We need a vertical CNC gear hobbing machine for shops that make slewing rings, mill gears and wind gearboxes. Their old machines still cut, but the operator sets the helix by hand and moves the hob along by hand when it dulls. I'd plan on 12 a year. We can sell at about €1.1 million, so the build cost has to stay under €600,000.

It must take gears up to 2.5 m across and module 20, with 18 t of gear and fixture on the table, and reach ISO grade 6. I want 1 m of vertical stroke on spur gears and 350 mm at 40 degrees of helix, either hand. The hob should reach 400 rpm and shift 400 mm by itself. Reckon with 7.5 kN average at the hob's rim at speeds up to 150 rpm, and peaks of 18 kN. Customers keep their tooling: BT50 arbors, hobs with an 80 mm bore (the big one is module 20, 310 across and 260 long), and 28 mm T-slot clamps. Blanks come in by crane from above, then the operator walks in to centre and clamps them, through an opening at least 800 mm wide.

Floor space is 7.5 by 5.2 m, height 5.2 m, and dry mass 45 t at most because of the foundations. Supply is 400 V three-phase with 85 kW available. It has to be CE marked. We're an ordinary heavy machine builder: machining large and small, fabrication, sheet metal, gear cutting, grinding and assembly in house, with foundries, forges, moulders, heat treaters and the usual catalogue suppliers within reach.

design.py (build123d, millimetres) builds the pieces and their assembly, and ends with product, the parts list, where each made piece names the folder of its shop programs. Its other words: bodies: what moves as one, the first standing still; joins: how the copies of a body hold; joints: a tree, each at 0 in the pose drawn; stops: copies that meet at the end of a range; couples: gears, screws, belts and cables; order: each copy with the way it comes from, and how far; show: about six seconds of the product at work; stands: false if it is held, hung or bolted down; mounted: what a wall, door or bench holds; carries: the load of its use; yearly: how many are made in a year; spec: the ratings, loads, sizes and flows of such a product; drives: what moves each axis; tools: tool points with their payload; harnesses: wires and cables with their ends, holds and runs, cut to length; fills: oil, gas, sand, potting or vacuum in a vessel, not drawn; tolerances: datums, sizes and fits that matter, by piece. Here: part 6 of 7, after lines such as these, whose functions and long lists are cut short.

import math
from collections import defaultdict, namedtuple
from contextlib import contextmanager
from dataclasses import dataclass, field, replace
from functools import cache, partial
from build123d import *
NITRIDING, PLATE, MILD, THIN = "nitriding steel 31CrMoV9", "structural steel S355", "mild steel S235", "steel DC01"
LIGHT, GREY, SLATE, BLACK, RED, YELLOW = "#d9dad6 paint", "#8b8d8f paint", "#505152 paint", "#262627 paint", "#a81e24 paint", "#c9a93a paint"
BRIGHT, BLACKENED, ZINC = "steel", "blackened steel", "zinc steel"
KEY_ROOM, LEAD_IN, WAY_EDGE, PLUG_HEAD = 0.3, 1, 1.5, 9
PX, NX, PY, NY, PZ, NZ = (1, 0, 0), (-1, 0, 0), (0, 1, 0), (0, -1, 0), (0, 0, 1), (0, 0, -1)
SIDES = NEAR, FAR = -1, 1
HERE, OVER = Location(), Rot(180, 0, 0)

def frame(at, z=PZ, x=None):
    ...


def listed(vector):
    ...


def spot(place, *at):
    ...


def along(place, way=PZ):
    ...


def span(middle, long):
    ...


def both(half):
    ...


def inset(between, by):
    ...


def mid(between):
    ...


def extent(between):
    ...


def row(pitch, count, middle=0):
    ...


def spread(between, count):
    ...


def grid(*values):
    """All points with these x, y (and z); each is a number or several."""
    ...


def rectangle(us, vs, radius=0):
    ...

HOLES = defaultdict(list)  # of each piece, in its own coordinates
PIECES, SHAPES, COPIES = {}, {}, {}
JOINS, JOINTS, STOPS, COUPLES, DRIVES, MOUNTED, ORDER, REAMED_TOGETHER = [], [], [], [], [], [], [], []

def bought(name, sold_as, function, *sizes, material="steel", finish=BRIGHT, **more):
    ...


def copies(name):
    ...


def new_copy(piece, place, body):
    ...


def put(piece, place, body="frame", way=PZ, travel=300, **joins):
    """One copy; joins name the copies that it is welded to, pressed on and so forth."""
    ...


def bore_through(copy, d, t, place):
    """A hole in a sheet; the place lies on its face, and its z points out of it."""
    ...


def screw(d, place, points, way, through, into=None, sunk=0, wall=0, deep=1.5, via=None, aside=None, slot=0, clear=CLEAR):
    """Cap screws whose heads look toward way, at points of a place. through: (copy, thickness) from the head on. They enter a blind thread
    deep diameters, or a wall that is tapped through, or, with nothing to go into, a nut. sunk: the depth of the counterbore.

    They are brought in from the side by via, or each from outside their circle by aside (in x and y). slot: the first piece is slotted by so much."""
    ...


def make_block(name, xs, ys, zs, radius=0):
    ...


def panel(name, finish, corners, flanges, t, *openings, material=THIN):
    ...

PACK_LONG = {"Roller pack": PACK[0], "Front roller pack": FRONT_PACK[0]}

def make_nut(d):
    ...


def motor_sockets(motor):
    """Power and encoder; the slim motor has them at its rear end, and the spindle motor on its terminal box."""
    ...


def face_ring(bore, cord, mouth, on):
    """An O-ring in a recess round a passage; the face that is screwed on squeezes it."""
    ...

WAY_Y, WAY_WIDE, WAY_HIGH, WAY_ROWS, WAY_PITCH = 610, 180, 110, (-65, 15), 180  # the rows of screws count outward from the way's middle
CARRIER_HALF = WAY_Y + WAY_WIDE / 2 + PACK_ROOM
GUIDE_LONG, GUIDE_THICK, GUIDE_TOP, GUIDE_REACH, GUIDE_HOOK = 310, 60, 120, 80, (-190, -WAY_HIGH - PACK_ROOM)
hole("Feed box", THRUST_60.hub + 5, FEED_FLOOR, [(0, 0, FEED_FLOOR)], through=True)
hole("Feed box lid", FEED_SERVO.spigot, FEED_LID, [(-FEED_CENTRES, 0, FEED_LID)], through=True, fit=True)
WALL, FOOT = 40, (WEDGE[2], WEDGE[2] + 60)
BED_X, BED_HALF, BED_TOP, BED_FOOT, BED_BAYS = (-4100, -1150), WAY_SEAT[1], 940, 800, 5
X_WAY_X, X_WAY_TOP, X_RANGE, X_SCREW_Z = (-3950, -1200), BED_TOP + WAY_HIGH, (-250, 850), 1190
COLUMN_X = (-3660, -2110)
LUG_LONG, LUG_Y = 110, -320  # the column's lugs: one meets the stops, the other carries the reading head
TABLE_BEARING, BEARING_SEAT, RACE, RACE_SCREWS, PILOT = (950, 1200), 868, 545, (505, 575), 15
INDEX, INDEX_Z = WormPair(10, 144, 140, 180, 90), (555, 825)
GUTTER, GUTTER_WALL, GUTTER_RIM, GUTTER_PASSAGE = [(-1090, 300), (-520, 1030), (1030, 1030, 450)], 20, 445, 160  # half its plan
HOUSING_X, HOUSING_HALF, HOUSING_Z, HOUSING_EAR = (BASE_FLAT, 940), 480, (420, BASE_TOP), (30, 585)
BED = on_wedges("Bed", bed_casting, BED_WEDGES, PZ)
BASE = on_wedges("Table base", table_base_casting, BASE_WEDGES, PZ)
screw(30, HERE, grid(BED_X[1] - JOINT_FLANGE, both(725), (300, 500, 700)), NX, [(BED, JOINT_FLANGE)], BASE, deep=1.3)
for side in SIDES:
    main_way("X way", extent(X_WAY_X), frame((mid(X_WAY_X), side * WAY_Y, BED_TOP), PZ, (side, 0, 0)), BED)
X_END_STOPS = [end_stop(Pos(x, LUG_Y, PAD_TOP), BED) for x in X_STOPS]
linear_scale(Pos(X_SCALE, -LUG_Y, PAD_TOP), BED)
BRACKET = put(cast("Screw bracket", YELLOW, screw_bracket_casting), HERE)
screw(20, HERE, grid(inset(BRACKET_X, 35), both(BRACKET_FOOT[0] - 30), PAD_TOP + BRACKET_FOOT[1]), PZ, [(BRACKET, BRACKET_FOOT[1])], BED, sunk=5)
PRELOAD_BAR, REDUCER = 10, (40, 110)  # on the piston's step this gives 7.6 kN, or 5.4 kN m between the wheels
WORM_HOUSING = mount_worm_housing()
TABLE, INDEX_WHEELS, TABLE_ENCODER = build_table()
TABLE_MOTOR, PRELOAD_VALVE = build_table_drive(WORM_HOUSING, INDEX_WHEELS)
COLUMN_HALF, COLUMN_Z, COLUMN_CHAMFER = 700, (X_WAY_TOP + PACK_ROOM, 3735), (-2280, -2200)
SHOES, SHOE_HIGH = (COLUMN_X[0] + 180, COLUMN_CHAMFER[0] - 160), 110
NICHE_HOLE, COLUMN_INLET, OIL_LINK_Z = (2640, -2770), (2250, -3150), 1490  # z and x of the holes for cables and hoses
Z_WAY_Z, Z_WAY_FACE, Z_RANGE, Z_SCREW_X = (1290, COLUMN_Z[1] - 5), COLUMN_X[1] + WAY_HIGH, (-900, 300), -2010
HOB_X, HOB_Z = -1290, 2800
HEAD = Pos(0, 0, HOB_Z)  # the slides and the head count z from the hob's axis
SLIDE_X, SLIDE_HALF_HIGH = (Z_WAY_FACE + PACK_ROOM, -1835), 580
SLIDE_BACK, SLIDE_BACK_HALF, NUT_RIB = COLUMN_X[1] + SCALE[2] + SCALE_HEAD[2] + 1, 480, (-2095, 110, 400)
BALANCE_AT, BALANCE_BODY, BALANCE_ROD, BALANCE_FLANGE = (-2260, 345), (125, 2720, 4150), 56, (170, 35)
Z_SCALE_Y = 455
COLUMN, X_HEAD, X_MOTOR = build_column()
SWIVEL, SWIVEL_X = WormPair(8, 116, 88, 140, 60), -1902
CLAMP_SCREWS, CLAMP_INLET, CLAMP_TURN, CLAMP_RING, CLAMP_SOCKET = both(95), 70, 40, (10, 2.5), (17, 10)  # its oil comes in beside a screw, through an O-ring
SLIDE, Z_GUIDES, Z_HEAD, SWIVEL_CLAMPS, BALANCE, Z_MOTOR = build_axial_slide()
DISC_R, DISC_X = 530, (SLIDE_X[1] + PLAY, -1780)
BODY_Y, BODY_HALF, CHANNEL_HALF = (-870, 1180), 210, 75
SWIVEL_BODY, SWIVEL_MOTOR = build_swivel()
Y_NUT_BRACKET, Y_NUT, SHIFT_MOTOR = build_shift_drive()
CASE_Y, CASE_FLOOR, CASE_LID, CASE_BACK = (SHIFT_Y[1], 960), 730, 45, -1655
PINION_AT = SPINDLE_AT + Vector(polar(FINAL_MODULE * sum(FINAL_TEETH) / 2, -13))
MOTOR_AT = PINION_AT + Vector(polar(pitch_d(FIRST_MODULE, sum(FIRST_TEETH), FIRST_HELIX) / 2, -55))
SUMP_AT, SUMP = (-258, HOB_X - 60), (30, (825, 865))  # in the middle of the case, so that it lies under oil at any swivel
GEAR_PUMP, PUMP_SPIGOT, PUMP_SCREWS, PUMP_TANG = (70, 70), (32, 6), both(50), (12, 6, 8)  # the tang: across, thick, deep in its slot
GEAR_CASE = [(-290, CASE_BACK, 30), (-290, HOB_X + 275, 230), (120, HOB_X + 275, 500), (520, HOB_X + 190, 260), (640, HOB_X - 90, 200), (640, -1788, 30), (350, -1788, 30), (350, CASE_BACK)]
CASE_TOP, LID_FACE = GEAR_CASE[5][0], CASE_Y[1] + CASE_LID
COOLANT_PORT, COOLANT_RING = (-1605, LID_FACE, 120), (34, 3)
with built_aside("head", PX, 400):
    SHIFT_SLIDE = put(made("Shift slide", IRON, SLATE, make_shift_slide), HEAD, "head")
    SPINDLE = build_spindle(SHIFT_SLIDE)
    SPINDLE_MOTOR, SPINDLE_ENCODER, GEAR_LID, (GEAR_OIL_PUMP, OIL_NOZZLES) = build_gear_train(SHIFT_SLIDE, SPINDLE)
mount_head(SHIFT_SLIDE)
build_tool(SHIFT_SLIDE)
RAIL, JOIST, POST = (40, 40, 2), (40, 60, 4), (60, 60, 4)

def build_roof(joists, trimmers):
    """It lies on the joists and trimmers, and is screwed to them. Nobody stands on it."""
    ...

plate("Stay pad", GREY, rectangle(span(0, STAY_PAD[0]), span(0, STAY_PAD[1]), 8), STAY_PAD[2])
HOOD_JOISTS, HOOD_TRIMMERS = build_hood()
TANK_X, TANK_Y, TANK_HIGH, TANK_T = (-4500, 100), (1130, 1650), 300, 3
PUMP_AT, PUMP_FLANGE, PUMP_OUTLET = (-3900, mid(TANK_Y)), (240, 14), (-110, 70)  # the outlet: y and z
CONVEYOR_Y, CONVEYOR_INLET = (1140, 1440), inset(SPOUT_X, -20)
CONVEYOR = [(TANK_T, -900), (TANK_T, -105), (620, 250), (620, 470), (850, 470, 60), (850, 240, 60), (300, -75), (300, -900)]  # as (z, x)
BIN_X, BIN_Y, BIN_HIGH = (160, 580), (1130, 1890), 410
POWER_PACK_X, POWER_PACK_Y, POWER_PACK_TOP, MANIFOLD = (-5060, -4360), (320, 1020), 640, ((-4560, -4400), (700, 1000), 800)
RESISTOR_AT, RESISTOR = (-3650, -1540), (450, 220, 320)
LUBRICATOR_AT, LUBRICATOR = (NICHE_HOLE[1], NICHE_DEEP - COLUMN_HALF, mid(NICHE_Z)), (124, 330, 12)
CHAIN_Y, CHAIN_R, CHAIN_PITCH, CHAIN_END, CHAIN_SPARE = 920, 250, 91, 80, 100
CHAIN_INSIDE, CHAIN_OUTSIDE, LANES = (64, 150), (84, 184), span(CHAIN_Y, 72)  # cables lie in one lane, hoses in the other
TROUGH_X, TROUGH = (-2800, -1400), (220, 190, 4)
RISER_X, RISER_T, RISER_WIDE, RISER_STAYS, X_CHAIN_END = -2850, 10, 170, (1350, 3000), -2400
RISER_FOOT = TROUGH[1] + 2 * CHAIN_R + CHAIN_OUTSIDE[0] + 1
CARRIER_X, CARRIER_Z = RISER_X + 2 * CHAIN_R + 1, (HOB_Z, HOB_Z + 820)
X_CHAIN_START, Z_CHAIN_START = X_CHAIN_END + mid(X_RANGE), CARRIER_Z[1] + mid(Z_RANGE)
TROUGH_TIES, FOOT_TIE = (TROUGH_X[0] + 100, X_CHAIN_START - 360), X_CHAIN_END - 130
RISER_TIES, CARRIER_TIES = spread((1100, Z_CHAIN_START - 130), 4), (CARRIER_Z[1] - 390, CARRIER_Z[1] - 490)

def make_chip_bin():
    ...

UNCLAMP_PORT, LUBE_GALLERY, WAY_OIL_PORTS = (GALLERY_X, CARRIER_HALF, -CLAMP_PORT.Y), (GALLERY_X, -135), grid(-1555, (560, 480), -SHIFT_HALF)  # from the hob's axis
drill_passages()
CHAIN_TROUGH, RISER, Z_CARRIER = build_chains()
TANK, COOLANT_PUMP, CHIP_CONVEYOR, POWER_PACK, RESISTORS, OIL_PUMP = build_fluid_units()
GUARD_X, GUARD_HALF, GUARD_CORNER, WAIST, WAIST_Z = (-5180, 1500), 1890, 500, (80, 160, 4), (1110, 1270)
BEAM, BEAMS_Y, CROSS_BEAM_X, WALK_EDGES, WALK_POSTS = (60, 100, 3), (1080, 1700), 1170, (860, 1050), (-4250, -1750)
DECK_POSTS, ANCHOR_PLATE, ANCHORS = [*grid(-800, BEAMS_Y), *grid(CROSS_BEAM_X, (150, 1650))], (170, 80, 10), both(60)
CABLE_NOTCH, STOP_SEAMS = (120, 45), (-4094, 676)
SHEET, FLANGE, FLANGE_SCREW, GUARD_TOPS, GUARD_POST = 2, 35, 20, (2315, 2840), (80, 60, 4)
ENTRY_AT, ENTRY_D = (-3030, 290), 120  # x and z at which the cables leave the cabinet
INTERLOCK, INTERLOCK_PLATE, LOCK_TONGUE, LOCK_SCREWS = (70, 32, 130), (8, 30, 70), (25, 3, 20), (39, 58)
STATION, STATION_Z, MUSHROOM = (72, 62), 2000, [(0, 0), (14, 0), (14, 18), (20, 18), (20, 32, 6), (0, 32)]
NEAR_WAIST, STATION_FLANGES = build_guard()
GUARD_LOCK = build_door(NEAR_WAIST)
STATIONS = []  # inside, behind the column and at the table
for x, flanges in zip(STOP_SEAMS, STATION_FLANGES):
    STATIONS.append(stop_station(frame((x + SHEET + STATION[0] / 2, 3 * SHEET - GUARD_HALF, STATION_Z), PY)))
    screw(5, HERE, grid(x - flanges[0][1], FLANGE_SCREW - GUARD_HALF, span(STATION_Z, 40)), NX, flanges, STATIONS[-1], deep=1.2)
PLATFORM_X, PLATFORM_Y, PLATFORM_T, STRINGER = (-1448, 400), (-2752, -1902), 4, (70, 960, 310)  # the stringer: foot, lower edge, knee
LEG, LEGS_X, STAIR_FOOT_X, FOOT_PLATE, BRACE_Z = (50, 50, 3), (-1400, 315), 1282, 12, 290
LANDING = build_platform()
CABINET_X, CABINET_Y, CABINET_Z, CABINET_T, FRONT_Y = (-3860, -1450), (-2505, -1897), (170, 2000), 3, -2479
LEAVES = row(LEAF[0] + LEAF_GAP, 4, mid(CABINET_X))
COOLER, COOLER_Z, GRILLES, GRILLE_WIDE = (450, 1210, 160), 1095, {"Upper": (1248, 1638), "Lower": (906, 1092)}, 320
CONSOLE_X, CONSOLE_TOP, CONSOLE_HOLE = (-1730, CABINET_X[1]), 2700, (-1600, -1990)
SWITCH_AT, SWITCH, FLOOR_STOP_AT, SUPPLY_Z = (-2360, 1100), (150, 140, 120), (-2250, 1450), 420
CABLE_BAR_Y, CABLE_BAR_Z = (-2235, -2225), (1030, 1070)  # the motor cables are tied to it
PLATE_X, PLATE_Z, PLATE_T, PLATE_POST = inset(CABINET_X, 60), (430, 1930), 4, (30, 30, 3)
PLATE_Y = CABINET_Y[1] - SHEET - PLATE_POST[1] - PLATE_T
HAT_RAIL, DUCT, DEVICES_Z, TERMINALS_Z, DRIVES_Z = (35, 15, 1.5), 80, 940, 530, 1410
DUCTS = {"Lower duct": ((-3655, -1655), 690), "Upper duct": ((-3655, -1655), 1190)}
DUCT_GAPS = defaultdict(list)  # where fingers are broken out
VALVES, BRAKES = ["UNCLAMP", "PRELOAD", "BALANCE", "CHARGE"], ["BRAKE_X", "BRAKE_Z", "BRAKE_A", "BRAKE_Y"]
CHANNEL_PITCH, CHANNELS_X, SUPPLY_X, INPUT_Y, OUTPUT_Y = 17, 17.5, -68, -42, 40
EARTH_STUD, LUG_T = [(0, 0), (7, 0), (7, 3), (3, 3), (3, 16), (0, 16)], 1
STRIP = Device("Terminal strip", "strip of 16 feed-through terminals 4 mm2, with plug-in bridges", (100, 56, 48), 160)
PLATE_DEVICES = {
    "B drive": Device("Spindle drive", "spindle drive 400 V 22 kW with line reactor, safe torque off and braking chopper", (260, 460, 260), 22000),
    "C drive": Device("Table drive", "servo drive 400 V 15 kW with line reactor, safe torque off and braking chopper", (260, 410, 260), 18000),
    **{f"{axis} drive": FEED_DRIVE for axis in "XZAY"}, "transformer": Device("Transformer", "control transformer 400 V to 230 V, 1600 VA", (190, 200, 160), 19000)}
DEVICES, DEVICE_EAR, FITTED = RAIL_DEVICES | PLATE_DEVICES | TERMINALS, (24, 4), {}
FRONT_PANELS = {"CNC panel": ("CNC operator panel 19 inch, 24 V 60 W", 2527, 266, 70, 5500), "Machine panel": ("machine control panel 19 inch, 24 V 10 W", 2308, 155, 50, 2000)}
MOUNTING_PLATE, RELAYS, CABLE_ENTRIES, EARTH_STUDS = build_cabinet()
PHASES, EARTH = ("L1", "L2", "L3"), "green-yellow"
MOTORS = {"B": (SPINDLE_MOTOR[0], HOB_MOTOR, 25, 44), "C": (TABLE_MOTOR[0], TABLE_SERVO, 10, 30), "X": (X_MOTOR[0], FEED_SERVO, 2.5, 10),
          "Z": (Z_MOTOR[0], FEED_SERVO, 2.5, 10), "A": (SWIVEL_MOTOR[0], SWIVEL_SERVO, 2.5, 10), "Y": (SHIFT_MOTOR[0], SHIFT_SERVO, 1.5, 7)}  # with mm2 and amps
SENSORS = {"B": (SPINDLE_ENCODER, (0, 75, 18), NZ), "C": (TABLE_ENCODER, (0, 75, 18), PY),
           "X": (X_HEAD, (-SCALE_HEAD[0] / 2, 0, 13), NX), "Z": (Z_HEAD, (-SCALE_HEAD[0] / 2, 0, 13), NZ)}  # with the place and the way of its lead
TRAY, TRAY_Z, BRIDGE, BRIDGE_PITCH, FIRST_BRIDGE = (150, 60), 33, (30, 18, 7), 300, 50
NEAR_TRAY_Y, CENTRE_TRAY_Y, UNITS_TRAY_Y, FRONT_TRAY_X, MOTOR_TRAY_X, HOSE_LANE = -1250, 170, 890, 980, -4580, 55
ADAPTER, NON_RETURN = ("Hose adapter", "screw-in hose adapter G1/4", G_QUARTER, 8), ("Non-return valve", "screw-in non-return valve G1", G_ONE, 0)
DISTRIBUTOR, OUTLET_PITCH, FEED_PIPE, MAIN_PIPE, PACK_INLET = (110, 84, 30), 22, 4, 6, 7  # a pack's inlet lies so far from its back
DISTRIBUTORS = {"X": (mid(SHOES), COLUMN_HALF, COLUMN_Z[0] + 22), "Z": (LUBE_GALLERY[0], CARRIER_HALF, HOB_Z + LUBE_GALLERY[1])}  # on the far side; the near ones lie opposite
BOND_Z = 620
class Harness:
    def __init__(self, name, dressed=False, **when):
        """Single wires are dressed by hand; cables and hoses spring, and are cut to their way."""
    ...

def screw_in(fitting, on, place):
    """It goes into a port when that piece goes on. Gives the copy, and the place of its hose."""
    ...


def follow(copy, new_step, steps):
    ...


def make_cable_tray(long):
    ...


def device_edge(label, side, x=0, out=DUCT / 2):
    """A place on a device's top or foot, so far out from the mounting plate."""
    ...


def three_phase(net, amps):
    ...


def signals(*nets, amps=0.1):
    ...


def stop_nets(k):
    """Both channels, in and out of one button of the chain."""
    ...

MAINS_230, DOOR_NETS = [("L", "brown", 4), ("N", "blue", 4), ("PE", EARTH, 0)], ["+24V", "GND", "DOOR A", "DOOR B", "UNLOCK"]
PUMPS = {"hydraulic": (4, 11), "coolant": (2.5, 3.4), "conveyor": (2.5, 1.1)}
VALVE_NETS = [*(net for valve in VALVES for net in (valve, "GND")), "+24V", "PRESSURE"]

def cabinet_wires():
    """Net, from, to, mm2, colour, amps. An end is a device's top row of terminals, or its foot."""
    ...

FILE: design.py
def wire_cabinet():
    loom, y, nodes = Harness("Cabinet wiring", dressed=True, after=RELAYS), PLATE_Y - DUCT / 2, {name: set() for name in DUCTS}
    lower, upper = DUCTS

    def node(duct, x, side=0, gap=0):
        nodes[duct].add(x)
        DUCT_GAPS[duct] += [(x, side, gap)] * bool(side)
        return loom.hold(f"{duct} {x:.0f}", (x, y, DUCTS[duct][1]), PX)

    def branch(end, at, side, *points, gap=40):
        duct = min((name for name in DUCTS if side * (DUCTS[name][1] - at.Z) > 0), key=lambda name: abs(DUCTS[name][1] - at.Z))
        loom.run(end, *points, node(duct, round(at.X), -side, gap))

    wires = list(cabinet_wires())
    for end in dict.fromkeys(end for each in wires for end in each[1:3] if end.removesuffix(" foot") in DEVICES):
        label, side = end.removesuffix(" foot"), -1 if end.endswith("foot") else 1
        wide = DEVICES[label].size[0] - (60 if label in PLATE_DEVICES else 6)
        branch(loom.end(end, FITTED[label], "ferrule", device_edge(label, side), wide), device_edge(label, side).position, side, gap=max(40, wide / 2))
    sockets = {"J1": (SUPPLY_X - 2.54, OUTPUT_Y), "J2": (SUPPLY_X + 2.54, INPUT_Y), "J3": (CHANNELS_X, INPUT_Y),
               **{f"J{n}": (x - 2.54, OUTPUT_Y) for n, x in enumerate(row(CHANNEL_PITCH, len(VALVES + BRAKES), CHANNELS_X), 11)}}
    for ref, at in sockets.items():
        loom.ends[ref], side, at = {"board": RELAYS, "ref": ref, "keyed": "coding pegs"}, 1 if at[1] > 0 else -1, spot(COPIES[RELAYS].place, *at, 45)
        branch(ref, at, side, at, at + (0, 0, 30 * side), (at.X, y, at.Z + 110 * side))
    source = loom.end("controller bus", FITTED["controller"], "RJ45", device_edge("controller", 1, -40, 95))
    loom.cable("Cat6 patch cable", loom.end("controller link", FITTED["controller"], "RJ45", device_edge("controller", 1, 40, 95)), "panel link", d=5.5)
    for end, x in ((source, -40), ("controller link", 40)):
        at = device_edge("controller", 1, x, 95).position
        branch(end, at, 1, at + (0, 0, 55), (at.X, y, at.Z + 140))
    for axis in reversed(MOTORS):
        label = f"{axis} drive"
        for name, side in (("in", 1), ("out", -1))[:1 if axis == "B" else 2]:
            place = device_edge(label, -1, side * (DEVICES[label].size[0] / 2 - 12))
            branch(loom.end(f"{axis} bus {name}", FITTED[label], "RJ45", place), place.position, -1)
        loom.cable("Cat6 patch cable", source, f"{axis} bus in", d=5.5)
        source = f"{axis} bus out"
    (left, right), z = DUCTS[upper]
    loom.run(node(lower, right - 55, 1, 60), node(upper, right - 55, -1, 60))
    wall = CABINET_X[0] + CABINET_T
    loom.run(loom.end("taps", FITTED["switch"], "ferrule", frame((wall + 60, SWITCH_AT[0] + SWITCH[0] / 2, SWITCH_AT[1] + 40), PY), 60, after=CABLE_ENTRIES[0]),
             (wall + 60, y, z), node(upper, left + 10))
    loom.run(loom.end("floor stop", FITTED["floor stop"], "ferrule", COPIES[FITTED["floor stop"]].place * Pos(0, 0, -45) * OVER, 16, after=CABLE_ENTRIES[0]),
             (wall + 110, *FLOOR_STOP_AT), (wall + 110, y, z), node(upper, left + 10))
    ties = [loom.tie(f"plate tie {k}", frame((right + 70, PLATE_Y, high), NY, PZ), MOUNTING_PLATE, 12, PLATE_T) for k, high in enumerate((1400, 1800))]
    console = loom.hold("console", (right + 70, CONSOLE_HOLE[1] - 40, CABINET_Z[1] + 90), PZ)
    loom.run(node(upper, right - 10), (right + 70, y, z), ties[0], ties[1], (right + 70, PLATE_Y - 16, 1870), (right + 70, CONSOLE_HOLE[1] - 40, 1970), console)
    backs = {name: COPIES[FITTED[name]].place * Pos(150, 0, -sizes[3]) * OVER for name, sizes in FRONT_PANELS.items()}
    for end, copy, by, place in (*((name, name, "ferrule", place) for name, place in backs.items()), ("panel link", "CNC panel", "RJ45", backs["CNC panel"] * Pos(-60, 0)),
                                 ("console stop", "console stop", "ferrule", COPIES[FITTED["console stop"]].place * Pos(0, 0, -45) * OVER),
                                 ("tower", "tower", "lead", COPIES[FITTED["tower"]].place * Pos(0, 0, -14) * OVER)):
        after = FITTED[end] if end == "console stop" else "@Machine panel"
        loom.run(loom.end(end, FITTED[copy], by, place, 16 * (by != "RJ45"), after=after), spot(place, 0, 0, 110), Vector(loom.holds[console]["at"]) + (0, 0, 70), console)
    for duct, places in nodes.items():
        trunk = [node(duct, x) for x in sorted(places)]
        for last, before in (trunk[:2], trunk[:-3:-1]):  # a single branch at a duct's end only turns the corner
            ending = [run["via"] for run in loom.runs if last in run["via"]]
            if len(ending) == 1:
                k, corner = ending[0].index(last), loom.holds.pop(last)["at"]
                ending[0][k:k + 1] = [corner, before] if k else [before, corner]
                trunk.remove(last)
        loom.run(*trunk, inside=FITTED[duct])
    for each in wires:
        loom.wire(*each)


def wire_mains():
    """The heavy links lie in front of the ducts."""
    x, (y, z) = CABINET_X[0] + CABINET_T + SWITCH[2] - 35, SWITCH_AT
    pole = lambda side: frame((x, y, z + side * SWITCH[1] / 2), (0, 0, side), PY)
    edge = lambda label, side: (FITTED[label], device_edge(label, side, out=105))
    for name, net, start, end in (("Feeder", "", (FITTED["switch"], pole(1)), edge("K1", 1)), ("Contactor link", "K1 ", edge("K1", -1), edge("K2", -1)),
                                  ("Block link", "K2 ", edge("K2", 1), edge("switched", 1))):
        loom, turn = Harness(name, dressed=True), spot(start[1], 0, 0, 150)
        loom.run(loom.end("from", start[0], "ferrule", start[1], 60), turn, (*tuple(end[1].position)[:2], turn.Z), loom.end("to", end[0], "ferrule", end[1], 60))
        for phase in PHASES:
            loom.wire(net + phase, "from", "to", 70, "black", 110)
    loom, earth = Harness("Supply", dressed=True), device_edge("earth", -1, 60)
    entry = loom.hold("entry", (CABINET_X[0] + 8, y, SUPPLY_Z), PX, by=CABLE_ENTRIES[0])
    loom.ends["works"] = {"by": "open", "at": [CABINET_X[0] - 60, y, SUPPLY_Z], "out": PX}
    loom.run("works", entry)
    loom.run(entry, (x + 15, y, SUPPLY_Z), loom.end("switch", FITTED["switch"], "ferrule", pole(-1), 60))
    ties = [loom.tie(f"earth tie {k}", frame((at, PLATE_Y, TERMINALS_Z - 40), NY), MOUNTING_PLATE, 10, PLATE_T) for k, at in enumerate((-3450, -2850))]
    loom.run(entry, (x + 150, y, SUPPLY_Z), (x + 150, *tuple(loom.at[ties[0]])[1:]), *ties, spot(earth, -200, 0, 100), spot(earth, 0, 0, 100), loom.end("earth", FITTED["earth"], "ferrule", earth))
    for phase in PHASES:
        loom.wire(f"WORKS {phase}", "works", "switch", 70, "black", 110)
    loom.wire("PE", "works", "earth", 35, EARTH, 0)


def wire_bonds():
    """From the shell to each door, to the earth block, to the roof and to the platform."""
    for k, studs in enumerate(EARTH_STUDS, 1):
        after = CABLE_ENTRIES[1] if k < len(EARTH_STUDS) else "@cabinet roof"
        loom = Harness(f"Earth bond {k}", after=after)
        for name, stud in zip(("shell", "part"), studs):
            if not stud:
                loom.end(name, FITTED["earth"], "ferrule", device_edge("earth", -1, -60))
                continue
            _, place, body = COPIES[stud]
            out = (NZ if name == "part" else PZ) if not along(place)[2] else NX if name == "part" else NY if studs[1] else PX
            loom.end(name, stud, "ring M6", frame(spot(place, 0, 0, 3), out, along(place)))
            put(bought("Nut M6", "ISO4032 M6", make_nut, 6, finish=ZINC), place * Pos(0, 0, 3 + LUG_T), body, along(place), 100)
            follow(after, ORDER.pop(), ORDER)
        loom.run("shell", "part", long=420 if k <= len(LEAVES) else 380)
        loom.wire("PE", "shell", "part", 6, f"flex {EARTH}", 0)
    loom, y = Harness("Platform bond"), PLATFORM_Y[1] - PLATFORM_T - LEG[1] / 2
    ends = [loom.earth_screw("cabinet", "Plinth-1", (CABINET_X[1] + 2 * CABINET_T, y - 170, 110), PX, PY, CABINET_T),
            loom.earth_screw("platform", "Platform leg-2", (LEGS_X[0] + LEG[0] / 2, y, 130), PX, NY, LEG[2])]
    loom.run(*ends, long=190)
    loom.wire("PE", *ends, 6, f"flex {EARTH}", 0)
    loom, strip = Harness("Cooler cable"), device_edge("X4", -1)
    inlet = frame((LEAVES[1] - GRILLE_WIDE / 2 + 30, CABINET_Y[0], GRILLES["Lower"][0] + 30), PY)
    y, z = CABLE_BAR_Y[0] - 4.5, mid(CABLE_BAR_Z)
    ties = [loom.hold(f"bar tie {k}", (x, y, z), NX, tie="Cable bar-1") for k, x in enumerate((-1950, -2350, -2780))]
    loom.run(loom.end("X4", FITTED["X4"], "ferrule", strip, 20), spot(strip, 0, 0, 140), *grid(strip.position.X, y, (strip.position.Z - 140, z)), *ties)
    loom.run(ties[-1], loom.end("cooler", FITTED["cooler"], "lead", inlet), long=760)
    loom.cable("3x1.5 flex cable", "X4", "cooler", MAINS_230)


def lay_trays():
    """They are anchored to the floor first of all."""
    x = ENTRY_AT[0]
    for name, start, way, long in (("cross", (x, -1000), PY, 1600), ("rear", (x - 300, NEAR_TRAY_Y), NX, 1000), ("near", (x + 300, NEAR_TRAY_Y), PX, 3400),
                                   ("front", (FRONT_TRAY_X, -1000), PY, 2600), ("centre", (FRONT_TRAY_X - 200, CENTRE_TRAY_Y), NX, 1000),
                                   ("motor", (MOTOR_TRAY_X, -1150), PY, 1000), ("units", (x - 150, UNITS_TRAY_Y), NX, 1000)):
        piece = bought(f"Cable tray {long}", f"oil-proof rigid PVC cable tray 150 x 60 with tie bridges, {long} long, anchored", make_cable_tray, long,
                       material="PVC", finish="grey plastic")
        MOUNTED.append(new_copy(piece, frame(start, PZ, way), "frame"))
        ORDER[0]["put"] = [*ORDER[0]["put"], MOUNTED[-1]]
        yield name, MOUNTED[-1]


def through_chains(loom, y, *across):
    """From the trough through both drag chains to the axial slide; across: the bundle in each. Gives the first hold, those on the riser, and the last."""
    r, upper = (d / 2 + 1 for d in across)
    tails = (X_CHAIN_START - TROUGH_TIES[1] + X_CHAIN_END - FOOT_TIE, Z_CHAIN_START - RISER_TIES[-1] + CARRIER_Z[1] - CARRIER_TIES[0])
    lengths = [round(extent(travel) / 2 + CHAIN_SPARE + math.pi * CHAIN_R + tail + 20) for travel, tail in zip((X_RANGE, Z_RANGE), tails)]
    trough = [loom.hold(f"trough {k}", (x, y, TROUGH[1] + r), PX, tie=CHAIN_TROUGH) for k, x in enumerate(TROUGH_TIES)]
    foot = loom.hold("riser foot", (FOOT_TIE, y, RISER_FOOT - r), PX, tie=RISER)
    riser = [loom.hold(f"riser {k}", (RISER_X - (r if k < 2 else upper), y, z), PZ, tie=RISER) for k, z in enumerate(RISER_TIES)]
    carrier = [loom.hold(f"carrier {k}", (CARRIER_X - upper, y, z), PZ, tie=Z_CARRIER) for k, z in enumerate(CARRIER_TIES)]
    loom.run(*trough, cover="ties")
    loom.run(trough[1], foot, long=lengths[0], chain=True)
    loom.run(foot, (RISER_X + CHAIN_R / 2, y, RISER_FOOT - r), (RISER_X - r, y, RISER_FOOT + CHAIN_R / 2), *riser, cover="ties")
    loom.run(riser[-1], carrier[0], long=lengths[1], chain=True)
    loom.run(*carrier)
    return trough[0], riser, carrier[1]


def up_the_column(loom, start, y, d):
    """In by the hole in its far wall and up a core hole; gives the tie under the hood."""
    z, x = COLUMN_INLET
    tie = loom.tie("column top", Pos(-2900, y, COLUMN_Z[1]), COLUMN, d)
    x += y - 450
    loom.run(start, loom.at[start] + (0, 0, 180), (x, CHAIN_Y, z - 250), (x, CHAIN_Y, z), (x, y, z), (-3200, y, loom.at[tie].Z + 20), tie)
    return tie


def leave_cabinet(loom):
    """The cables drop from the drives to the bar, and leave through the back wall; gives the breakout behind it."""
    (x, z), y = ENTRY_AT, CABLE_BAR_Y[1]
    gather, sill = loom.hold("gather", (x, y, 520), NZ), loom.hold("sill", (x, CABINET_Y[1] - 80, z), PY)
    entry, floor = loom.hold("entry", (x, CABINET_Y[1] - 8, z), PY, by=CABLE_ENTRIES[1]), loom.hold("floor", (x, CABINET_Y[1] + 120, z), PY)
    loom.run(gather, (x, y, z), sill, cover="ties")
    loom.run(sill, entry, floor)
    for axis, (case, motor, mm2, amps) in MOTORS.items():
        label, brake = f"{axis} drive", signals(f"BRAKE_{axis}", "GND", amps=1) * (f"BRAKE_{axis}" in BRAKES)
        seat, r = frame((device_edge(label, -1).position.X, y, mid(CABLE_BAR_Z)), PY), {"B": 19, "C": 15.5}.get(axis, 10)
        drop = loom.hold(f"{axis} drop", spot(seat, 0, 0, r), NZ, tie="Cable bar-1")
        for side in SIDES:
            bore_through("Cable bar-1", 12, extent(CABLE_BAR_Y), seat * Pos(side * 18, 0))
        loom.run(drop, loom.at[drop] - (0, 0, 170), (x, y, 690), gather, cover="ties")
        loom.run(loom.end(label, FITTED[label], "ferrule", device_edge(label, -1, out=180), 110), device_edge(label, -1, out=180).position - (0, 0, 80), drop)
        plugging = {"A": {"exit": NZ}, "C": {"exit": NY}, "Y": {"after": "@shift drive"}}.get(axis, {})
        for name, by, socket in zip(("motor", "encoder"), ({"B": "ferrule", "C": "M40"}.get(axis, "M23"), "M17"), motor_sockets(motor)):
            loom.end(f"{axis} {name}", case, by, COPIES[case].place * socket, **plugging)
        loom.cable(f"{4 + len(brake)}x{mm2} screened chain cable", label, f"{axis} motor", three_phase(f"{axis} MOTOR", amps) + brake)
        if axis in SENSORS:
            copy, at, way = SENSORS[axis]
            loom.end(f"{axis} sensor", copy, "lead", frame(spot(COPIES[copy].place, *at), way))
        for name, side in zip(("encoder", "sensor")[:1 + (axis in SENSORS)], SIDES):
            place = device_edge(label, -1, 14 * side, 218)
            loom.run(loom.end(f"{axis} {name} input", FITTED[label], "RJ45", place, keyed="colour rings"), spot(place, 0, 0, 80), drop)
            loom.cable("screened encoder chain cable", f"{axis} {name} input", f"{axis} {name}", d=7, amps=0.3)
    tie = loom.tie("plinth", frame((x + 330, y, CABINET_Z[0]), PZ, NX), "Plinth-1", 34, CABINET_T)
    loom.run(tie, (x, y, z - 60), (x, y + 120, z), sill, cover="ties")
    for strip in ("earth", "X1", "X2", "X3"):
        place = device_edge(strip, -1)
        loom.run(loom.end(strip, FITTED[strip], "ferrule", place, STRIP.size[0] - 6), spot(place, 0, 0, 280), loom.at[tie] + (150, 0, 0), tie, cover="ties")
    return floor


def fork(loom, axis, way, off=170):
    """Where a motor's two cables part, so far before their plugs; they run that way."""
    plugs = [f"{axis} {name}" for name in ("motor", "encoder")]
    hold = loom.hold(f"{axis} fork", (loom.at[plugs[0]] + loom.at[plugs[1]]) / 2 - Vector(way) * off, way)
    for each in plugs:
        loom.run(hold, each)
    return hold


def wire_floor(loom, floor):
    """Gives the tie from which the column's cables go on."""
    (x, z), at = ENTRY_AT, loom.at
    down = (x, CABINET_Y[1] + 250, z)
    place = frame((RESISTOR_AT[0] + RESISTOR[0] / 2, RESISTOR_AT[1], z - 40), PX)
    loom.run(floor, (x, RESISTOR_AT[1], z), loom.end("resistors", RESISTORS, "ferrule", place, 80))
    for axis in "BC":
        loom.cable("3x6 screened cable", f"{axis} drive", "resistors", [*signals(f"{axis} LINK", f"{axis} CHOPPER", amps=12), ("PE", EARTH, 0)])
    corner, door, under, across = loom.in_tray("rear", 2, 19), loom.in_tray("near", 10, 28), loom.in_tray("front", 3, 27), loom.in_tray("cross", 5, 49)
    for tie, tray in ((door, "near"), (across, "cross")):
        loom.run(floor, down, (x, NEAR_TRAY_Y, TRAY_Z), tie, inside=TRAYS[tray])
    first, rise = loom.in_tray("rear", 0, 19), loom.in_tray("motor", 3, 19)
    loom.run(floor, down, (x - 100, NEAR_TRAY_Y - 70, TRAY_Z + 40), first, cover="ties", long=810)
    loom.run(first, corner, inside=TRAYS["rear"])
    loom.run(corner, (MOTOR_TRAY_X, NEAR_TRAY_Y, at[rise].Z), rise, inside=TRAYS["motor"])
    loom.run(rise, (MOTOR_TRAY_X, 0, at[rise].Z), fork(loom, "X", PZ))
    for k, (seam, station, start, skirt) in enumerate(zip(STOP_SEAMS, STATIONS, (corner, door), ("Side skirt-1", "Side skirt-3"))):
        y = WAIST[0] - GUARD_HALF
        low = loom.tie(f"skirt tie {k}", frame((seam - 30, SHEET - GUARD_HALF, 400), PY, PZ), skirt, 6 * (k + 1), SHEET)
        tie = loom.tie(f"waist tie {k}", frame((seam - 30, y, mid(WAIST_Z) + 30), PY, PZ), NEAR_WAIST, 6 * (k + 1), WAIST[2], hidden=True)
        socket = frame(spot(COPIES[station].place, 0, STATION[0] / 2, STATION[1] - 15), NZ)
        loom.run(start, (seam - 30, NEAR_TRAY_Y - 20, TRAY[1] + 40), (seam - 30, y - 20, TRAY[1] + 40), low, at[tie] - (0, 0, 200), tie,
                 at[tie] + (0, 0, 150), spot(socket, 0, 0, 150), loom.end(f"station {k}", station, "M12 4", socket))
        loom.cable("4x0.5 cable", "X3", f"station {k}", signals(*stop_nets(2 + k)))
    socket = COPIES[GUARD_LOCK].place * frame((INTERLOCK[0], 0, INTERLOCK[2] - 25), PX)
    loom.run(tie, (seam - 10, y + 15, socket.position.Z), loom.end("guard lock", GUARD_LOCK, "M12 5", socket), long=215)
    loom.cable("5x0.5 cable", "X3", "guard lock", signals(*DOOR_NETS, amps=0.4))

    loom.run(door, (FRONT_TRAY_X, NEAR_TRAY_Y, at[under].Z), under, inside=TRAYS["front"])
    tie = loom.tie("tower", frame((0, 165, BEARING_SEAT + PILOT), PZ, NY), BASE, 7, hidden=True)
    ties = [loom.in_tray("centre", k, 7) for k in (0, 2)]
    loom.run(under, (FRONT_TRAY_X - 20, CENTRE_TRAY_Y - 20, TRAY[1] + 35), ties[0])
    loom.run(*ties, inside=TRAYS["centre"])
    loom.run(ties[1], *grid(0, CENTRE_TRAY_Y, (TRAY_Z, 500)), (0, 265, 750), (0, 265, at[tie].Z + 10), tie, "C sensor")
    tie = loom.tie("worm housing", frame((HOUSING_X[1], 420, mid(INDEX_Z)), PX, PY), WORM_HOUSING, 24)
    loom.run(under, (FRONT_TRAY_X, 170, at[under].Z + 20), (GUTTER[-1][0] + 50, 200, 330), (GUTTER[-1][0] + 30, 200, at[tie].Z), tie, long=1120)
    loom.run(tie, fork(loom, "C", PY))
    ties = [loom.in_tray("front", 8, 10), loom.tie("deck post", frame((CROSS_BEAM_X - POST[0] / 2, DECK_POSTS[-1][1], 500), NX, PZ), "Deck post-8", 10, POST[2])]
    socket = frame((CONVEYOR[3][1], mid(CONVEYOR_Y), 720), PX)
    loom.run(under, ties[0], inside=TRAYS["front"])
    loom.run(ties[0], at[ties[1]] - (100, 30, 450), ties[1], at[ties[1]] + (-30, 0, 220), spot(socket, 0, 0, 200), loom.end("conveyor", CHIP_CONVEYOR, "ferrule", socket, 40))

    first, *ties = [loom.in_tray("units", k, 21) for k in range(3)]
    loom.run(across, (ENTRY_AT[0], UNITS_TRAY_Y, at[first].Z), first, cover="ties")
    loom.run(first, *ties, inside=TRAYS["units"])
    socket = COPIES[COOLANT_PUMP].place * frame((115, -45, 275), NY)
    loom.run(ties[0], (socket.position.X, UNITS_TRAY_Y, TRAY[1]), spot(socket, 0, 0, 300), loom.end("coolant", COOLANT_PUMP, "ferrule", socket, 40))
    for name, y in zip(("hydraulic", "valves"), span(UNITS_TRAY_Y, 90)):
        socket = frame((POWER_PACK_X[1], y, 200), PX)
        loom.run(ties[1], at[ties[1]] - (130, 0, 0), spot(socket, 0, 0, 160), loom.end(name, POWER_PACK, "ferrule", socket, 60))
    for pump, (mm2, amps) in PUMPS.items():
        loom.cable(f"4x{mm2} oil-proof cable", "X1", pump, three_phase(pump.upper(), amps))
    loom.cable("10x0.75 oil-proof cable", "X2", "valves", signals(*VALVE_NETS, amps=1.25))
    return across


def bond_structure(loom):
    """The table base is bolted to the bed on bare faces, and the rear floor to the walkways; the trays don't conduct."""
    at, half = loom.at, POST[1] / 2
    x = at["rear tray 0"].X - 220
    loom.bond("bed", 16, ["rear tray 0", (x, NEAR_TRAY_Y + 60, FOOT[1])], BED, (x, 50 - BED_FOOT, FOOT[1]), PZ, NY, hidden=True)
    x, y, z = at["column side"]
    loom.bond("column", 16, ["column side", (x - 130, y, z)], COLUMN, (x - 130, COLUMN_HALF, z + 140), PY, NZ)
    loom.bond("trough", 6, ["trough 0", at["trough 0"] + (80, -20, 0)], CHAIN_TROUGH, (TROUGH_TIES[0] + 190, CHAIN_Y - 90, TROUGH[1]), PZ, NX, TROUGH[2], hidden=True)
    x, y, z = at["waist tie 0"]
    loom.bond("guard", 6, ["waist tie 0", (x, y, z + 90), (x - 120, y, z + 90)], NEAR_WAIST, (x - 120, WAIST[0] - GUARD_HALF, z), PY, PZ, WAIST[2])
    for name, hold, post, lead in (("near walkway", "skirt tie 0", "Walkway post-3", (0, 0, 70)), ("far walkway", "units tray 2", "Walkway post-5", (-200, 0, 80)),
                                   ("near deck", "skirt tie 1", "Deck post-4", (0, 0, 70)), ("far deck", "front tray 8", "Deck post-8", (30, 110, 70))):
        x, y, _ = COPIES[post].place.position
        loom.bond(name, 6, [hold, at[hold] + lead, (x, y - half - 8, BOND_Z - 90)], post, (x, y - half, BOND_Z), NY, NZ, POST[2])


def wire_column(loom, across):
    """Gives the last tie on the axial slide's carrier."""
    (trough, riser, slide), at = through_chains(loom, LANES[0], 44, 40), loom.at
    loom.run(across, (ENTRY_AT[0], 700, TRAY_Z), (ENTRY_AT[0] + 60, LANES[0], at[trough].Z), trough, cover="ties")
    ties = [loom.tie("column side", frame((-3300, COLUMN_HALF, 1400), PY, NX), COLUMN, 14), loom.tie("column back", frame((COLUMN_X[0], 560, 1400), NX, NY), COLUMN, 7)]
    loom.run(riser[0], (RISER_X - 40, LANES[0], 1400), (RISER_X - 250, COLUMN_HALF + 14, 1400), ties[0], (COLUMN_X[0] - 45, COLUMN_HALF + 45, 1400), ties[1],
             (COLUMN_X[0] - 70, -LUG_Y, 1400), at["X sensor"] - (100, 0, 0), "X sensor")
    top, plugs = up_the_column(loom, riser[1], 465, 19), fork(loom, "Z", PX)
    loom.run(top, at[top] + (170, 0, 0), at[plugs] - (170, 0, 0), plugs)
    for end, by, hold, side in (("lubricator", "lead", riser[2], -1), ("oil outlet", "fitting", riser[3], 1)):
        socket = frame((*LUBRICATOR_AT[:2], NICHE_HOLE[0] + 12 * side), PY)
        out = spot(socket, 0, 0, COLUMN_HALF + 60 - LUBRICATOR_AT[1])
        loom.run(loom.end(end, OIL_PUMP, by, socket), out, (RISER_X - 70, out.Y + 20, out.Z + 20 * side), at[hold] - (0, 0, 100 * side), hold)
    loom.cable("3x1.5 chain cable", "X2", "lubricator", [(*core[:2], core[2] / 20) for core in MAINS_230])
    return slide

def wire_head(loom, slide):
    """Over the axial slide, and in free loops to the head."""
    at, on_head = loom.at, partial(spot, HEAD)
    below, plugs = at[slide] - (0, 0, 220), fork(loom, "A", PZ)
    tie = loom.tie("slide side", frame((SWIVEL_X - 25, CARRIER_HALF + GUIDE_THICK, HOB_Z + SLIDE_HALF_HIGH - GUIDE_LONG / 2), PY, PZ), Z_GUIDES[-1], 19)
    loom.run(slide, below, (at[tie].X, below.Y, below.Z - 200), tie, at[tie] + (0, 0, 200), at[plugs] - (0, 0, 100), plugs)
    ties = [loom.tie("slide foot", HEAD * frame((SLIDE_X[1] - 55, WAY_Y, -SLIDE_HALF_HIGH), NZ, NY), SLIDE, 7),
            loom.tie("slide back", HEAD * frame((SLIDE_BACK, Z_SCALE_Y - 50, -260), NX, PZ), SLIDE, 7, hidden=True)]
    x, _, z = at[ties[0]]
    loom.run(slide, (below.X, below.Y, z + 300), (x, below.Y, z), ties[0], *grid((x, at[ties[1]].X), at[ties[1]].Y, z - 40), ties[1], "Z sensor")
    tie = loom.tie("swivel", HEAD * frame((DISC_X[1], BODY_Y[1] - 20, 0), PX, PY), SWIVEL_BODY, 17)
    loom.run(slide, (below.X + 100, 1150, HOB_Z - 600), on_head(DISC_X[1] - 100, 1500, -350), tie, long=2200)
    loom.run(tie, at[tie] - (0, 40, 0), fork(loom, "Y", NY, 130))
    tie = loom.tie("head top", HEAD * frame((MOTOR_AT.Y, CASE_Y[1] - 20, CASE_TOP), PZ, PY), SHIFT_SLIDE, 31)
    loom.run(slide, (below.X + 70, 1100, HOB_Z - 400), on_head(MOTOR_AT.Y - 105, 1550, 100), tie, long=2650)
    loom.run(tie, at[tie] - (0, 50, 0), fork(loom, "B", NY))
    tie = loom.tie("head foot", HEAD * frame((WAY_OIL_PORTS[0][0], CASE_Y[1] - 30, GEAR_CASE[0][0]), NZ, PY), SHIFT_SLIDE, 11)
    x, y, z = at[tie]
    loom.run(slide, (below.X + 150, 1100, HOB_Z - 550), on_head(x - 150, 1300, -600), tie, long=1900)
    loom.run(tie, (x, y - 130, z), (HOB_X, y - 130, z - 30), (HOB_X, at["B sensor"].Y + 20, z - 30), "B sensor")
    face = COPIES[METERS["Z"][1]].place * Pos(DISTRIBUTOR[0] / 4 + 5, 0, DISTRIBUTOR[2])
    loom.run(slide, (below.X, below.Y, face.position.Z), spot(face, 0, 0, 90), loom.end("distributor", METERS["Z"][1], "fitting", face, 36, after=METERS["Z"][1]))
    loom.cable("black PA oil hose", "oil outlet", "distributor", d=MAIN_PIPE)
    for k, place in enumerate(HEAD * frame(each, NZ) for each in WAY_OIL_PORTS):
        loom.run(tie, (x, y - 130, z), (x, y - 260, z - 90), spot(place, 0, 0, 70), loom.end(f"way {k}", SHIFT_SLIDE, "fitting", place))
        loom.cable("black PA oil hose", "distributor", f"way {k}", d=FEED_PIPE)


def wire_machine():
    loom = Harness("Machine cables")
    wire_head(loom, wire_column(loom, wire_floor(loom, leave_cabinet(loom))))
    bond_structure(loom)


def oil_line(loom, d, start, *via):
    """It begins and ends with a copy and the place of its port. Each end is pushed into its fitting when that copy goes on."""
    *way, end = via
    first, last = (loom.end(name, copy, "fitting", place, after=copy) for name, (copy, place) in (("from", start), ("to", end)))
    loom.run(first, *way, last)
    loom.cable("black PA oil hose", "from", "to", d=d)


def fit_distributor(axis, carrier, run, side):
    """Between the two guide blocks of one side, with a line to each of their six roller packs. Its y looks toward the way.

    It reaches over the carrier's edge, where the lines to the packs on the way's face leave its back."""
    (x, y, z), (long, wide, high), body = DISTRIBUTORS[axis], DISTRIBUTOR, COPIES[carrier].body
    place, first = frame((x, side * y, z), (0, side, 0), Vector(run) * side), len(ORDER)
    piece = bought("Oil distributor", "flange-mounted piston distributor for a single-line oil system, eight metered outlets", make_block, "Oil distributor",
                   span(0, long), span(0, wide), (0, high), 2, material="aluminium", finish="aluminium")
    if carrier == SLIDE:
        face_ring(*CLAMP_RING, place, carrier)
    meter = put(piece, place, body, along(place), 60)
    screw(8, place, [(0, -22, high)], PZ, [(meter, high)], carrier, sunk=12)
    for each in [ORDER.pop() for _ in ORDER[first:]]:
        follow(carrier, each, ORDER)
    packs = {name: spot(place.inverse() * copy.place, 0, 0, PACK_INLET) for name, copy in COPIES.items()
             if copy.piece in PACK_LONG and copy.body == body and side * copy.place.position.Y > 0}
    for end in SIDES:
        for pack, k in zip(sorted((name for name in packs if end * packs[name].X > 0), key=lambda name: -packs[name].Y), (1, 2, 2)):
            (u, v, w), start = listed(packs[pack]), end * k * OUTLET_PITCH
            outlet = frame((start, v, 0), NZ) if v < wide / 2 else frame((start, wide / 2, high / 2), PY)
            corners = [spot(place, start, v, level) for level in ((high / 2, w) if k == 1 else (w,))]
            inlet = frame((u - end * PACK_LONG[COPIES[pack].piece] / 2, v, w), (-end, 0, 0))
            oil_line(Harness(f"Oil line to {pack}"), FEED_PIPE, (meter, place * outlet), *corners, (pack, place * inlet))
    return meter


def link_distributors():
    """The lubricator's second outlet feeds the column's far distributor, and the main line goes on through the column to the near one."""
    loom, meter, (long, wide, high) = Harness("Column oil main"), METERS["X"][1], DISTRIBUTOR
    socket, inlet = frame((NICHE_HOLE[1] + 20, LUBRICATOR_AT[1], NICHE_HOLE[0]), PY), COPIES[meter].place * frame((long / 2, 15 - wide / 2, high / 2 - 2), PX)
    tie = loom.tie("wall", frame((RISER_X + 170, COLUMN_HALF, 1900), PY, NZ), COLUMN, MAIN_PIPE)
    x, y, _ = loom.at[tie]
    oil_line(loom, MAIN_PIPE, (OIL_PUMP, socket), *grid((socket.position.X, x), y, NICHE_HOLE[0]), tie, (x, y, inlet.position.Z), (meter, inlet))
    ends = [(each, COPIES[each].place * frame((0, -wide / 2, high / 2), NY)) for each in METERS["X"]]
    oil_line(Harness("Column oil link"), MAIN_PIPE, ends[0], *grid(mid(SHOES), spread(both(COLUMN_HALF + high / 2), 13), OIL_LINK_Z), ends[1])


def pipe_gear_oil():
    """From the sump to the pump, and from there over the case to each nozzle."""
    place, (square, long) = COPIES[GEAR_OIL_PUMP].place, GEAR_PUMP
    sump, inlet = HEAD * frame((SUMP_AT[1], LID_FACE, SUMP_AT[0]), PY), place * frame((SUMP_AT[1] - PINION_AT.Y, square / 2, long / 2), PY)
    oil_line(Harness("Gear oil suction"), 10, screw_in(ADAPTER, GEAR_LID, sump), (SUMP_AT[1], inlet.position.Y, sump.position.Z), (GEAR_OIL_PUMP, inlet))
    for nozzle, x in zip(OIL_NOZZLES, (-20, 20, 0)):
        outlet, top = place * frame((x, -square / 2, long / 2), NY), COPIES[nozzle].place * Pos(0, 0, PLUG_HEAD)
        above = spot(top, 0, 0, 35)
        oil_line(Harness(f"Oil line to {nozzle}"), MAIN_PIPE, (GEAR_OIL_PUMP, outlet), (*tuple(outlet.position)[:2], above.Z), above, (nozzle, top))


def lay_hoses():
    loom, y = Harness("Hoses"), LANES[1]
    outlet = lambda k: frame((MANIFOLD[0][1], y - 60 * k, MANIFOLD[2] - 60), PX)
    trough, riser, slide = through_chains(loom, y, 61, 54)
    join, pair = loom.hold("floor", (TROUGH_X[0] - 250, y, TROUGH[1] + 30), PX), loom.hold("pair", (POWER_PACK_X[1] + 220, y - 30, MANIFOLD[2] - 60), PX)
    loom.run(join, trough)
    loom.run(pair, (POWER_PACK_X[1] + 370, y, MANIFOLD[2] - 60), (POWER_PACK_X[1] + 520, y, TROUGH[1] + 30), join)
    for k, name in enumerate(("balance valve", "clamp valve")):
        loom.run(loom.end(name, POWER_PACK, "fitting", outlet(k)), pair)
    socket = COPIES[COOLANT_PUMP].place * frame((0, *PUMP_OUTLET), NY)
    loom.run(loom.end("pump", COOLANT_PUMP, "fitting", socket), (PUMP_AT[0], y + 40, socket.position.Z), (PUMP_AT[0] + 560, y, TROUGH[1] + 30), join)
    socket = frame((BALANCE_AT[0] - BALANCE_BODY[0] / 2, BALANCE_AT[1], COLUMN_Z[1] + 80), NX)
    top = up_the_column(loom, riser[1], 430, 21)
    loom.run(top, loom.at[top] + (120, 0, 0), spot(socket, 0, 0, 120), loom.end("cylinder", BALANCE, "fitting", socket))
    socket = HEAD * frame(UNCLAMP_PORT, PY)
    loom.run(slide, (loom.at[slide].X, y, socket.position.Z), (socket.position.X, y, socket.position.Z), loom.inlet("clamps", SLIDE, socket))
    loom.run(slide, (loom.at[slide].X + 100, 1250, HOB_Z - 500), spot(HEAD, COOLANT_PORT[0] - 150, 1650, -250), loom.inlet("nozzle", GEAR_LID, HEAD * frame(COOLANT_PORT, PY), NON_RETURN), long=2400)
    for kind, d, *ends in (("black hydraulic hose DN12", 21, "balance valve", "cylinder"), ("black hydraulic hose DN6", 14, "clamp valve", "clamps"), ("black oil hose DN32", 40, "pump", "nozzle")):
        loom.cable(kind, *ends, d=d)

    loom, socket = Harness("Preload hose"), COPIES[PRELOAD_VALVE].place * Pos(0, 0, REDUCER[1])
    ties = [loom.in_tray(tray, k, 14, side * HOSE_LANE) for tray, k, side in (("units", 2, 1), ("cross", 0, 1), ("near", 11, -1), ("front", 0, -1))]
    (_, y, z), (x, *_), (_, near, _), (front, *_) = (tuple(loom.at[tie]) for tie in ties)
    valve = frame((MANIFOLD[0][1], y, MANIFOLD[2] - 120), PX)
    loom.run(loom.end("valve", POWER_PACK, "fitting", valve), spot(valve, 0, 0, 180), (MANIFOLD[0][1] + 400, y, z + 10), ties[0])
    loom.run(ties[0], (x, y, z), ties[1], inside=TRAYS["cross"])
    loom.run(ties[1], (x, near + 150, z), (x, near, 3 * TRAY_Z), (x + 250, near, z), ties[2], inside=TRAYS["near"])
    loom.run(ties[2], (front, near, z), ties[3], (front, socket.position.Y - 300, TRAY[1] + 20), spot(socket, 0, 0, 170), loom.end("reducer", PRELOAD_VALVE, "fitting", socket))
    loom.cable("black hydraulic hose DN6", "valve", "reducer", d=14)


TRAYS = dict(lay_trays())
METERS = {axis: [fit_distributor(axis, carrier, run, side) for side in SIDES] for axis, carrier, run in (("X", COLUMN, PX), ("Z", SLIDE, NZ))}
for each in (wire_cabinet, wire_mains, wire_bonds, wire_machine, lay_hoses, link_distributors, pipe_gear_oil):
    each()
build_roof(HOOD_JOISTS, HOOD_TRIMMERS)
MOUNTED.append(put(panel("Drip tray", BLACK, rectangle(inset(BIN_X, -10), (BIN_Y[0] - 10, BIN_Y[1])), [30, 30, 0, 30], TANK_T, material=MILD), HERE, way=PY, travel=800))
put(bought("Chip bin", "steel chip bin 130 L", make_chip_bin, finish=BLACK), Pos(0, 0, TANK_T), way=PY, travel=800, rests=MOUNTED[-1])


# ======================================================================== the machine
def entry(name):
    """A bought piece lists the holes that screws go into."""
    tapped = [{"male": False, "d": holes.thread[0], "pitch": holes.thread[1], "from": listed(mouth.position), "to": listed(spot(mouth, 0, 0, -holes.thread[2]))}
              for holes in HOLES[name] if holes.thread and "bought" in PIECES[name] for mouth in holes.mouths]
    return PIECES[name] | ({"threads": PIECES[name].get("threads", []) + tapped} if tapped else {})


if __name__ == "__main__":
    assembly = Compound(children=[
        *copies("Levelling wedge"),  # Levelling wedge
        *copies("Bed"),  # Bed
        *copies("Table base"),  # Table base
        *copies("X way"),  # X way
        *copies("End stop"),  # End stop
        *copies("Linear scale"),  # Linear scale
        *copies("Screw bracket"),  # Screw bracket
        *copies("Worm housing"),  # Worm housing
        *copies("Dowel pin"),  # Dowel pin
        *copies("Drain plug"),  # Drain plug
        *copies("Sight glass"),  # Sight glass
        *copies("Filler plug"),  # Filler plug
        *copies("Table bearing inner ring"),  # Table bearing inner ring
        *copies("Table bearing outer ring"),  # Table bearing outer ring
        *copies("Table encoder case"),  # Table encoder case
        *copies("Table encoder hub"),  # Table encoder hub
        *copies("Table"),  # Table
        *copies("Index wheel"),  # Index wheel
        *copies("Wheel spacer"),  # Wheel spacer
        *copies("Centre cover"),  # Centre cover
        *copies("Encoder stem"),  # Encoder stem
        *copies("Index worm shaft"),  # Index worm shaft
        *copies("Key 80 x 140"),  # Key 80 x 140
        *copies("Index worm"),  # Index worm
        *copies("Lock nut M80"),  # Lock nut M80
        *copies("Bearing NU212 inner ring"),  # Bearing NU212 inner ring
        *copies("Bearing NU212 outer ring"),  # Bearing NU212 outer ring
        *copies("Worm spacer"),  # Worm spacer
        *copies("Key 55 x 45"),  # Key 55 x 45
        *copies("Preload piston"),  # Preload piston
        *copies("Thrust bearing 60 inner ring"),  # Thrust bearing 60 inner ring
        *copies("Thrust bearing 60 outer ring"),  # Thrust bearing 60 outer ring
        *copies("Lock nut M60"),  # Lock nut M60
        *copies("O-ring 197"),  # O-ring 197
        *copies("O-ring 172"),  # O-ring 172
        *copies("Table gear"),  # Table gear
        *copies("Bearing carrier"),  # Bearing carrier
        *copies("Worm cover"),  # Worm cover
        *copies("Worm housing lid"),  # Worm housing lid
        *copies("O-ring 200"),  # O-ring 200
        *copies("Table motor case"),  # Table motor case
        *copies("Table motor shaft"),  # Table motor shaft
        *copies("Key 55 x 50"),  # Key 55 x 50
        *copies("Table pinion"),  # Table pinion
        *copies("Reducing valve"),  # Reducing valve
        *copies("Column"),  # Column
        *copies("Roller pack"),  # Roller pack
        *copies("Front roller pack"),  # Front roller pack
        *copies("Reading head"),  # Reading head
        *copies("Guide block"),  # Guide block
        *copies("Far guide block"),  # Far guide block
        *copies("Pack shim"),  # Pack shim
        *copies("Way wiper"),  # Way wiper
        *copies("X ball screw"),  # X ball screw
        *copies("X ball nut"),  # X ball nut
        *copies("Grease nipple"),  # Grease nipple
        *copies("Bearing 6212 inner ring"),  # Bearing 6212 inner ring
        *copies("Bearing 6212 outer ring"),  # Bearing 6212 outer ring
        *copies("Feed box"),  # Feed box
        *copies("Key 50 x 40"),  # Key 50 x 40
        *copies("Feed gear"),  # Feed gear
        *copies("Feed box lid"),  # Feed box lid
        *copies("Feed motor case"),  # Feed motor case
        *copies("Feed motor shaft"),  # Feed motor shaft
        *copies("Key 35 x 45"),  # Key 35 x 45
        *copies("Feed pinion"),  # Feed pinion
        *copies("Z way"),  # Z way
        *copies("Axial slide"),  # Axial slide
        *copies("O-ring 10"),  # O-ring 10
        *copies("Swivel clamp"),  # Swivel clamp
        *copies("Balance arm"),  # Balance arm
        *copies("Z ball screw"),  # Z ball screw
        *copies("Z ball nut"),  # Z ball nut
        *copies("Balance cylinder"),  # Balance cylinder
        *copies("Balance rod"),  # Balance rod
        *copies("Lock nut M42"),  # Lock nut M42
        *copies("Swivel body"),  # Swivel body
        *copies("Swivel wheel"),  # Swivel wheel
        *copies("Clamp bolt"),  # Clamp bolt
        *copies("Swivel worm shaft"),  # Swivel worm shaft
        *copies("Bearing 22206 inner ring"),  # Bearing 22206 inner ring
        *copies("Bearing 22206 outer ring"),  # Bearing 22206 outer ring
        *copies("Drive stool"),  # Drive stool
        *copies("Thrust bearing 40 inner ring"),  # Thrust bearing 40 inner ring
        *copies("Thrust bearing 40 outer ring"),  # Thrust bearing 40 outer ring
        *copies("Lock nut M40"),  # Lock nut M40
        *copies("Swivel coupling"),  # Swivel coupling
        *copies("Swivel motor case"),  # Swivel motor case
        *copies("Swivel motor shaft"),  # Swivel motor shaft
        *copies("Y way"),  # Y way
        *copies("Y ball screw"),  # Y ball screw
        *copies("Y ball nut"),  # Y ball nut
        *copies("Nut bracket"),  # Nut bracket
        *copies("Shift stool"),  # Shift stool
        *copies("Coupling"),  # Coupling
        *copies("Shift motor case"),  # Shift motor case
        *copies("Shift motor shaft"),  # Shift motor shaft
        *copies("End plate"),  # End plate
        *copies("Shift slide"),  # Shift slide
        *copies("Spindle"),  # Spindle
        *copies("Front preload ring"),  # Front preload ring
        *copies("Bearing NN3024 inner ring"),  # Bearing NN3024 inner ring
        *copies("Bearing NN3024 outer ring"),  # Bearing NN3024 outer ring
        *copies("Bearing 7024 inner ring"),  # Bearing 7024 inner ring
        *copies("Bearing 7024 outer ring"),  # Bearing 7024 outer ring
        *copies("Lock nut M120"),  # Lock nut M120
        *copies("Drive key"),  # Drive key
        *copies("Nose cap"),  # Nose cap
        *copies("Shaft seal 115"),  # Shaft seal 115
        *copies("Hob motor case"),  # Hob motor case
        *copies("Hob motor shaft"),  # Hob motor shaft
        *copies("Key 48 x 56"),  # Key 48 x 56
        *copies("Motor pinion"),  # Motor pinion
        *copies("Pinion shaft"),  # Pinion shaft
        *copies("Key 70 x 56"),  # Key 70 x 56
        *copies("First wheel"),  # First wheel
        *copies("Bearing 30212 inner ring"),  # Bearing 30212 inner ring
        *copies("Bearing 30212 outer ring"),  # Bearing 30212 outer ring
        *copies("Setting ring"),  # Setting ring
        *copies("Pinion cap"),  # Pinion cap
        *copies("Key 110 x 90"),  # Key 110 x 90
        *copies("Spindle gear"),  # Spindle gear
        *copies("Rear preload ring"),  # Rear preload ring
        *copies("O-ring 34"),  # O-ring 34
        *copies("Gear case lid"),  # Gear case lid
        *copies("Bearing NN3020 inner ring"),  # Bearing NN3020 inner ring
        *copies("Bearing NN3020 outer ring"),  # Bearing NN3020 outer ring
        *copies("Lock nut M100"),  # Lock nut M100
        *copies("Tail cap"),  # Tail cap
        *copies("Shaft seal 90"),  # Shaft seal 90
        *copies("Spindle encoder case"),  # Spindle encoder case
        *copies("Spindle encoder hub"),  # Spindle encoder hub
        *copies("Flywheel case"),  # Flywheel case
        *copies("Shaft seal 60"),  # Shaft seal 60
        *copies("Key 55 x 63"),  # Key 55 x 63
        *copies("Flywheel"),  # Flywheel
        *copies("Flywheel lid"),  # Flywheel lid
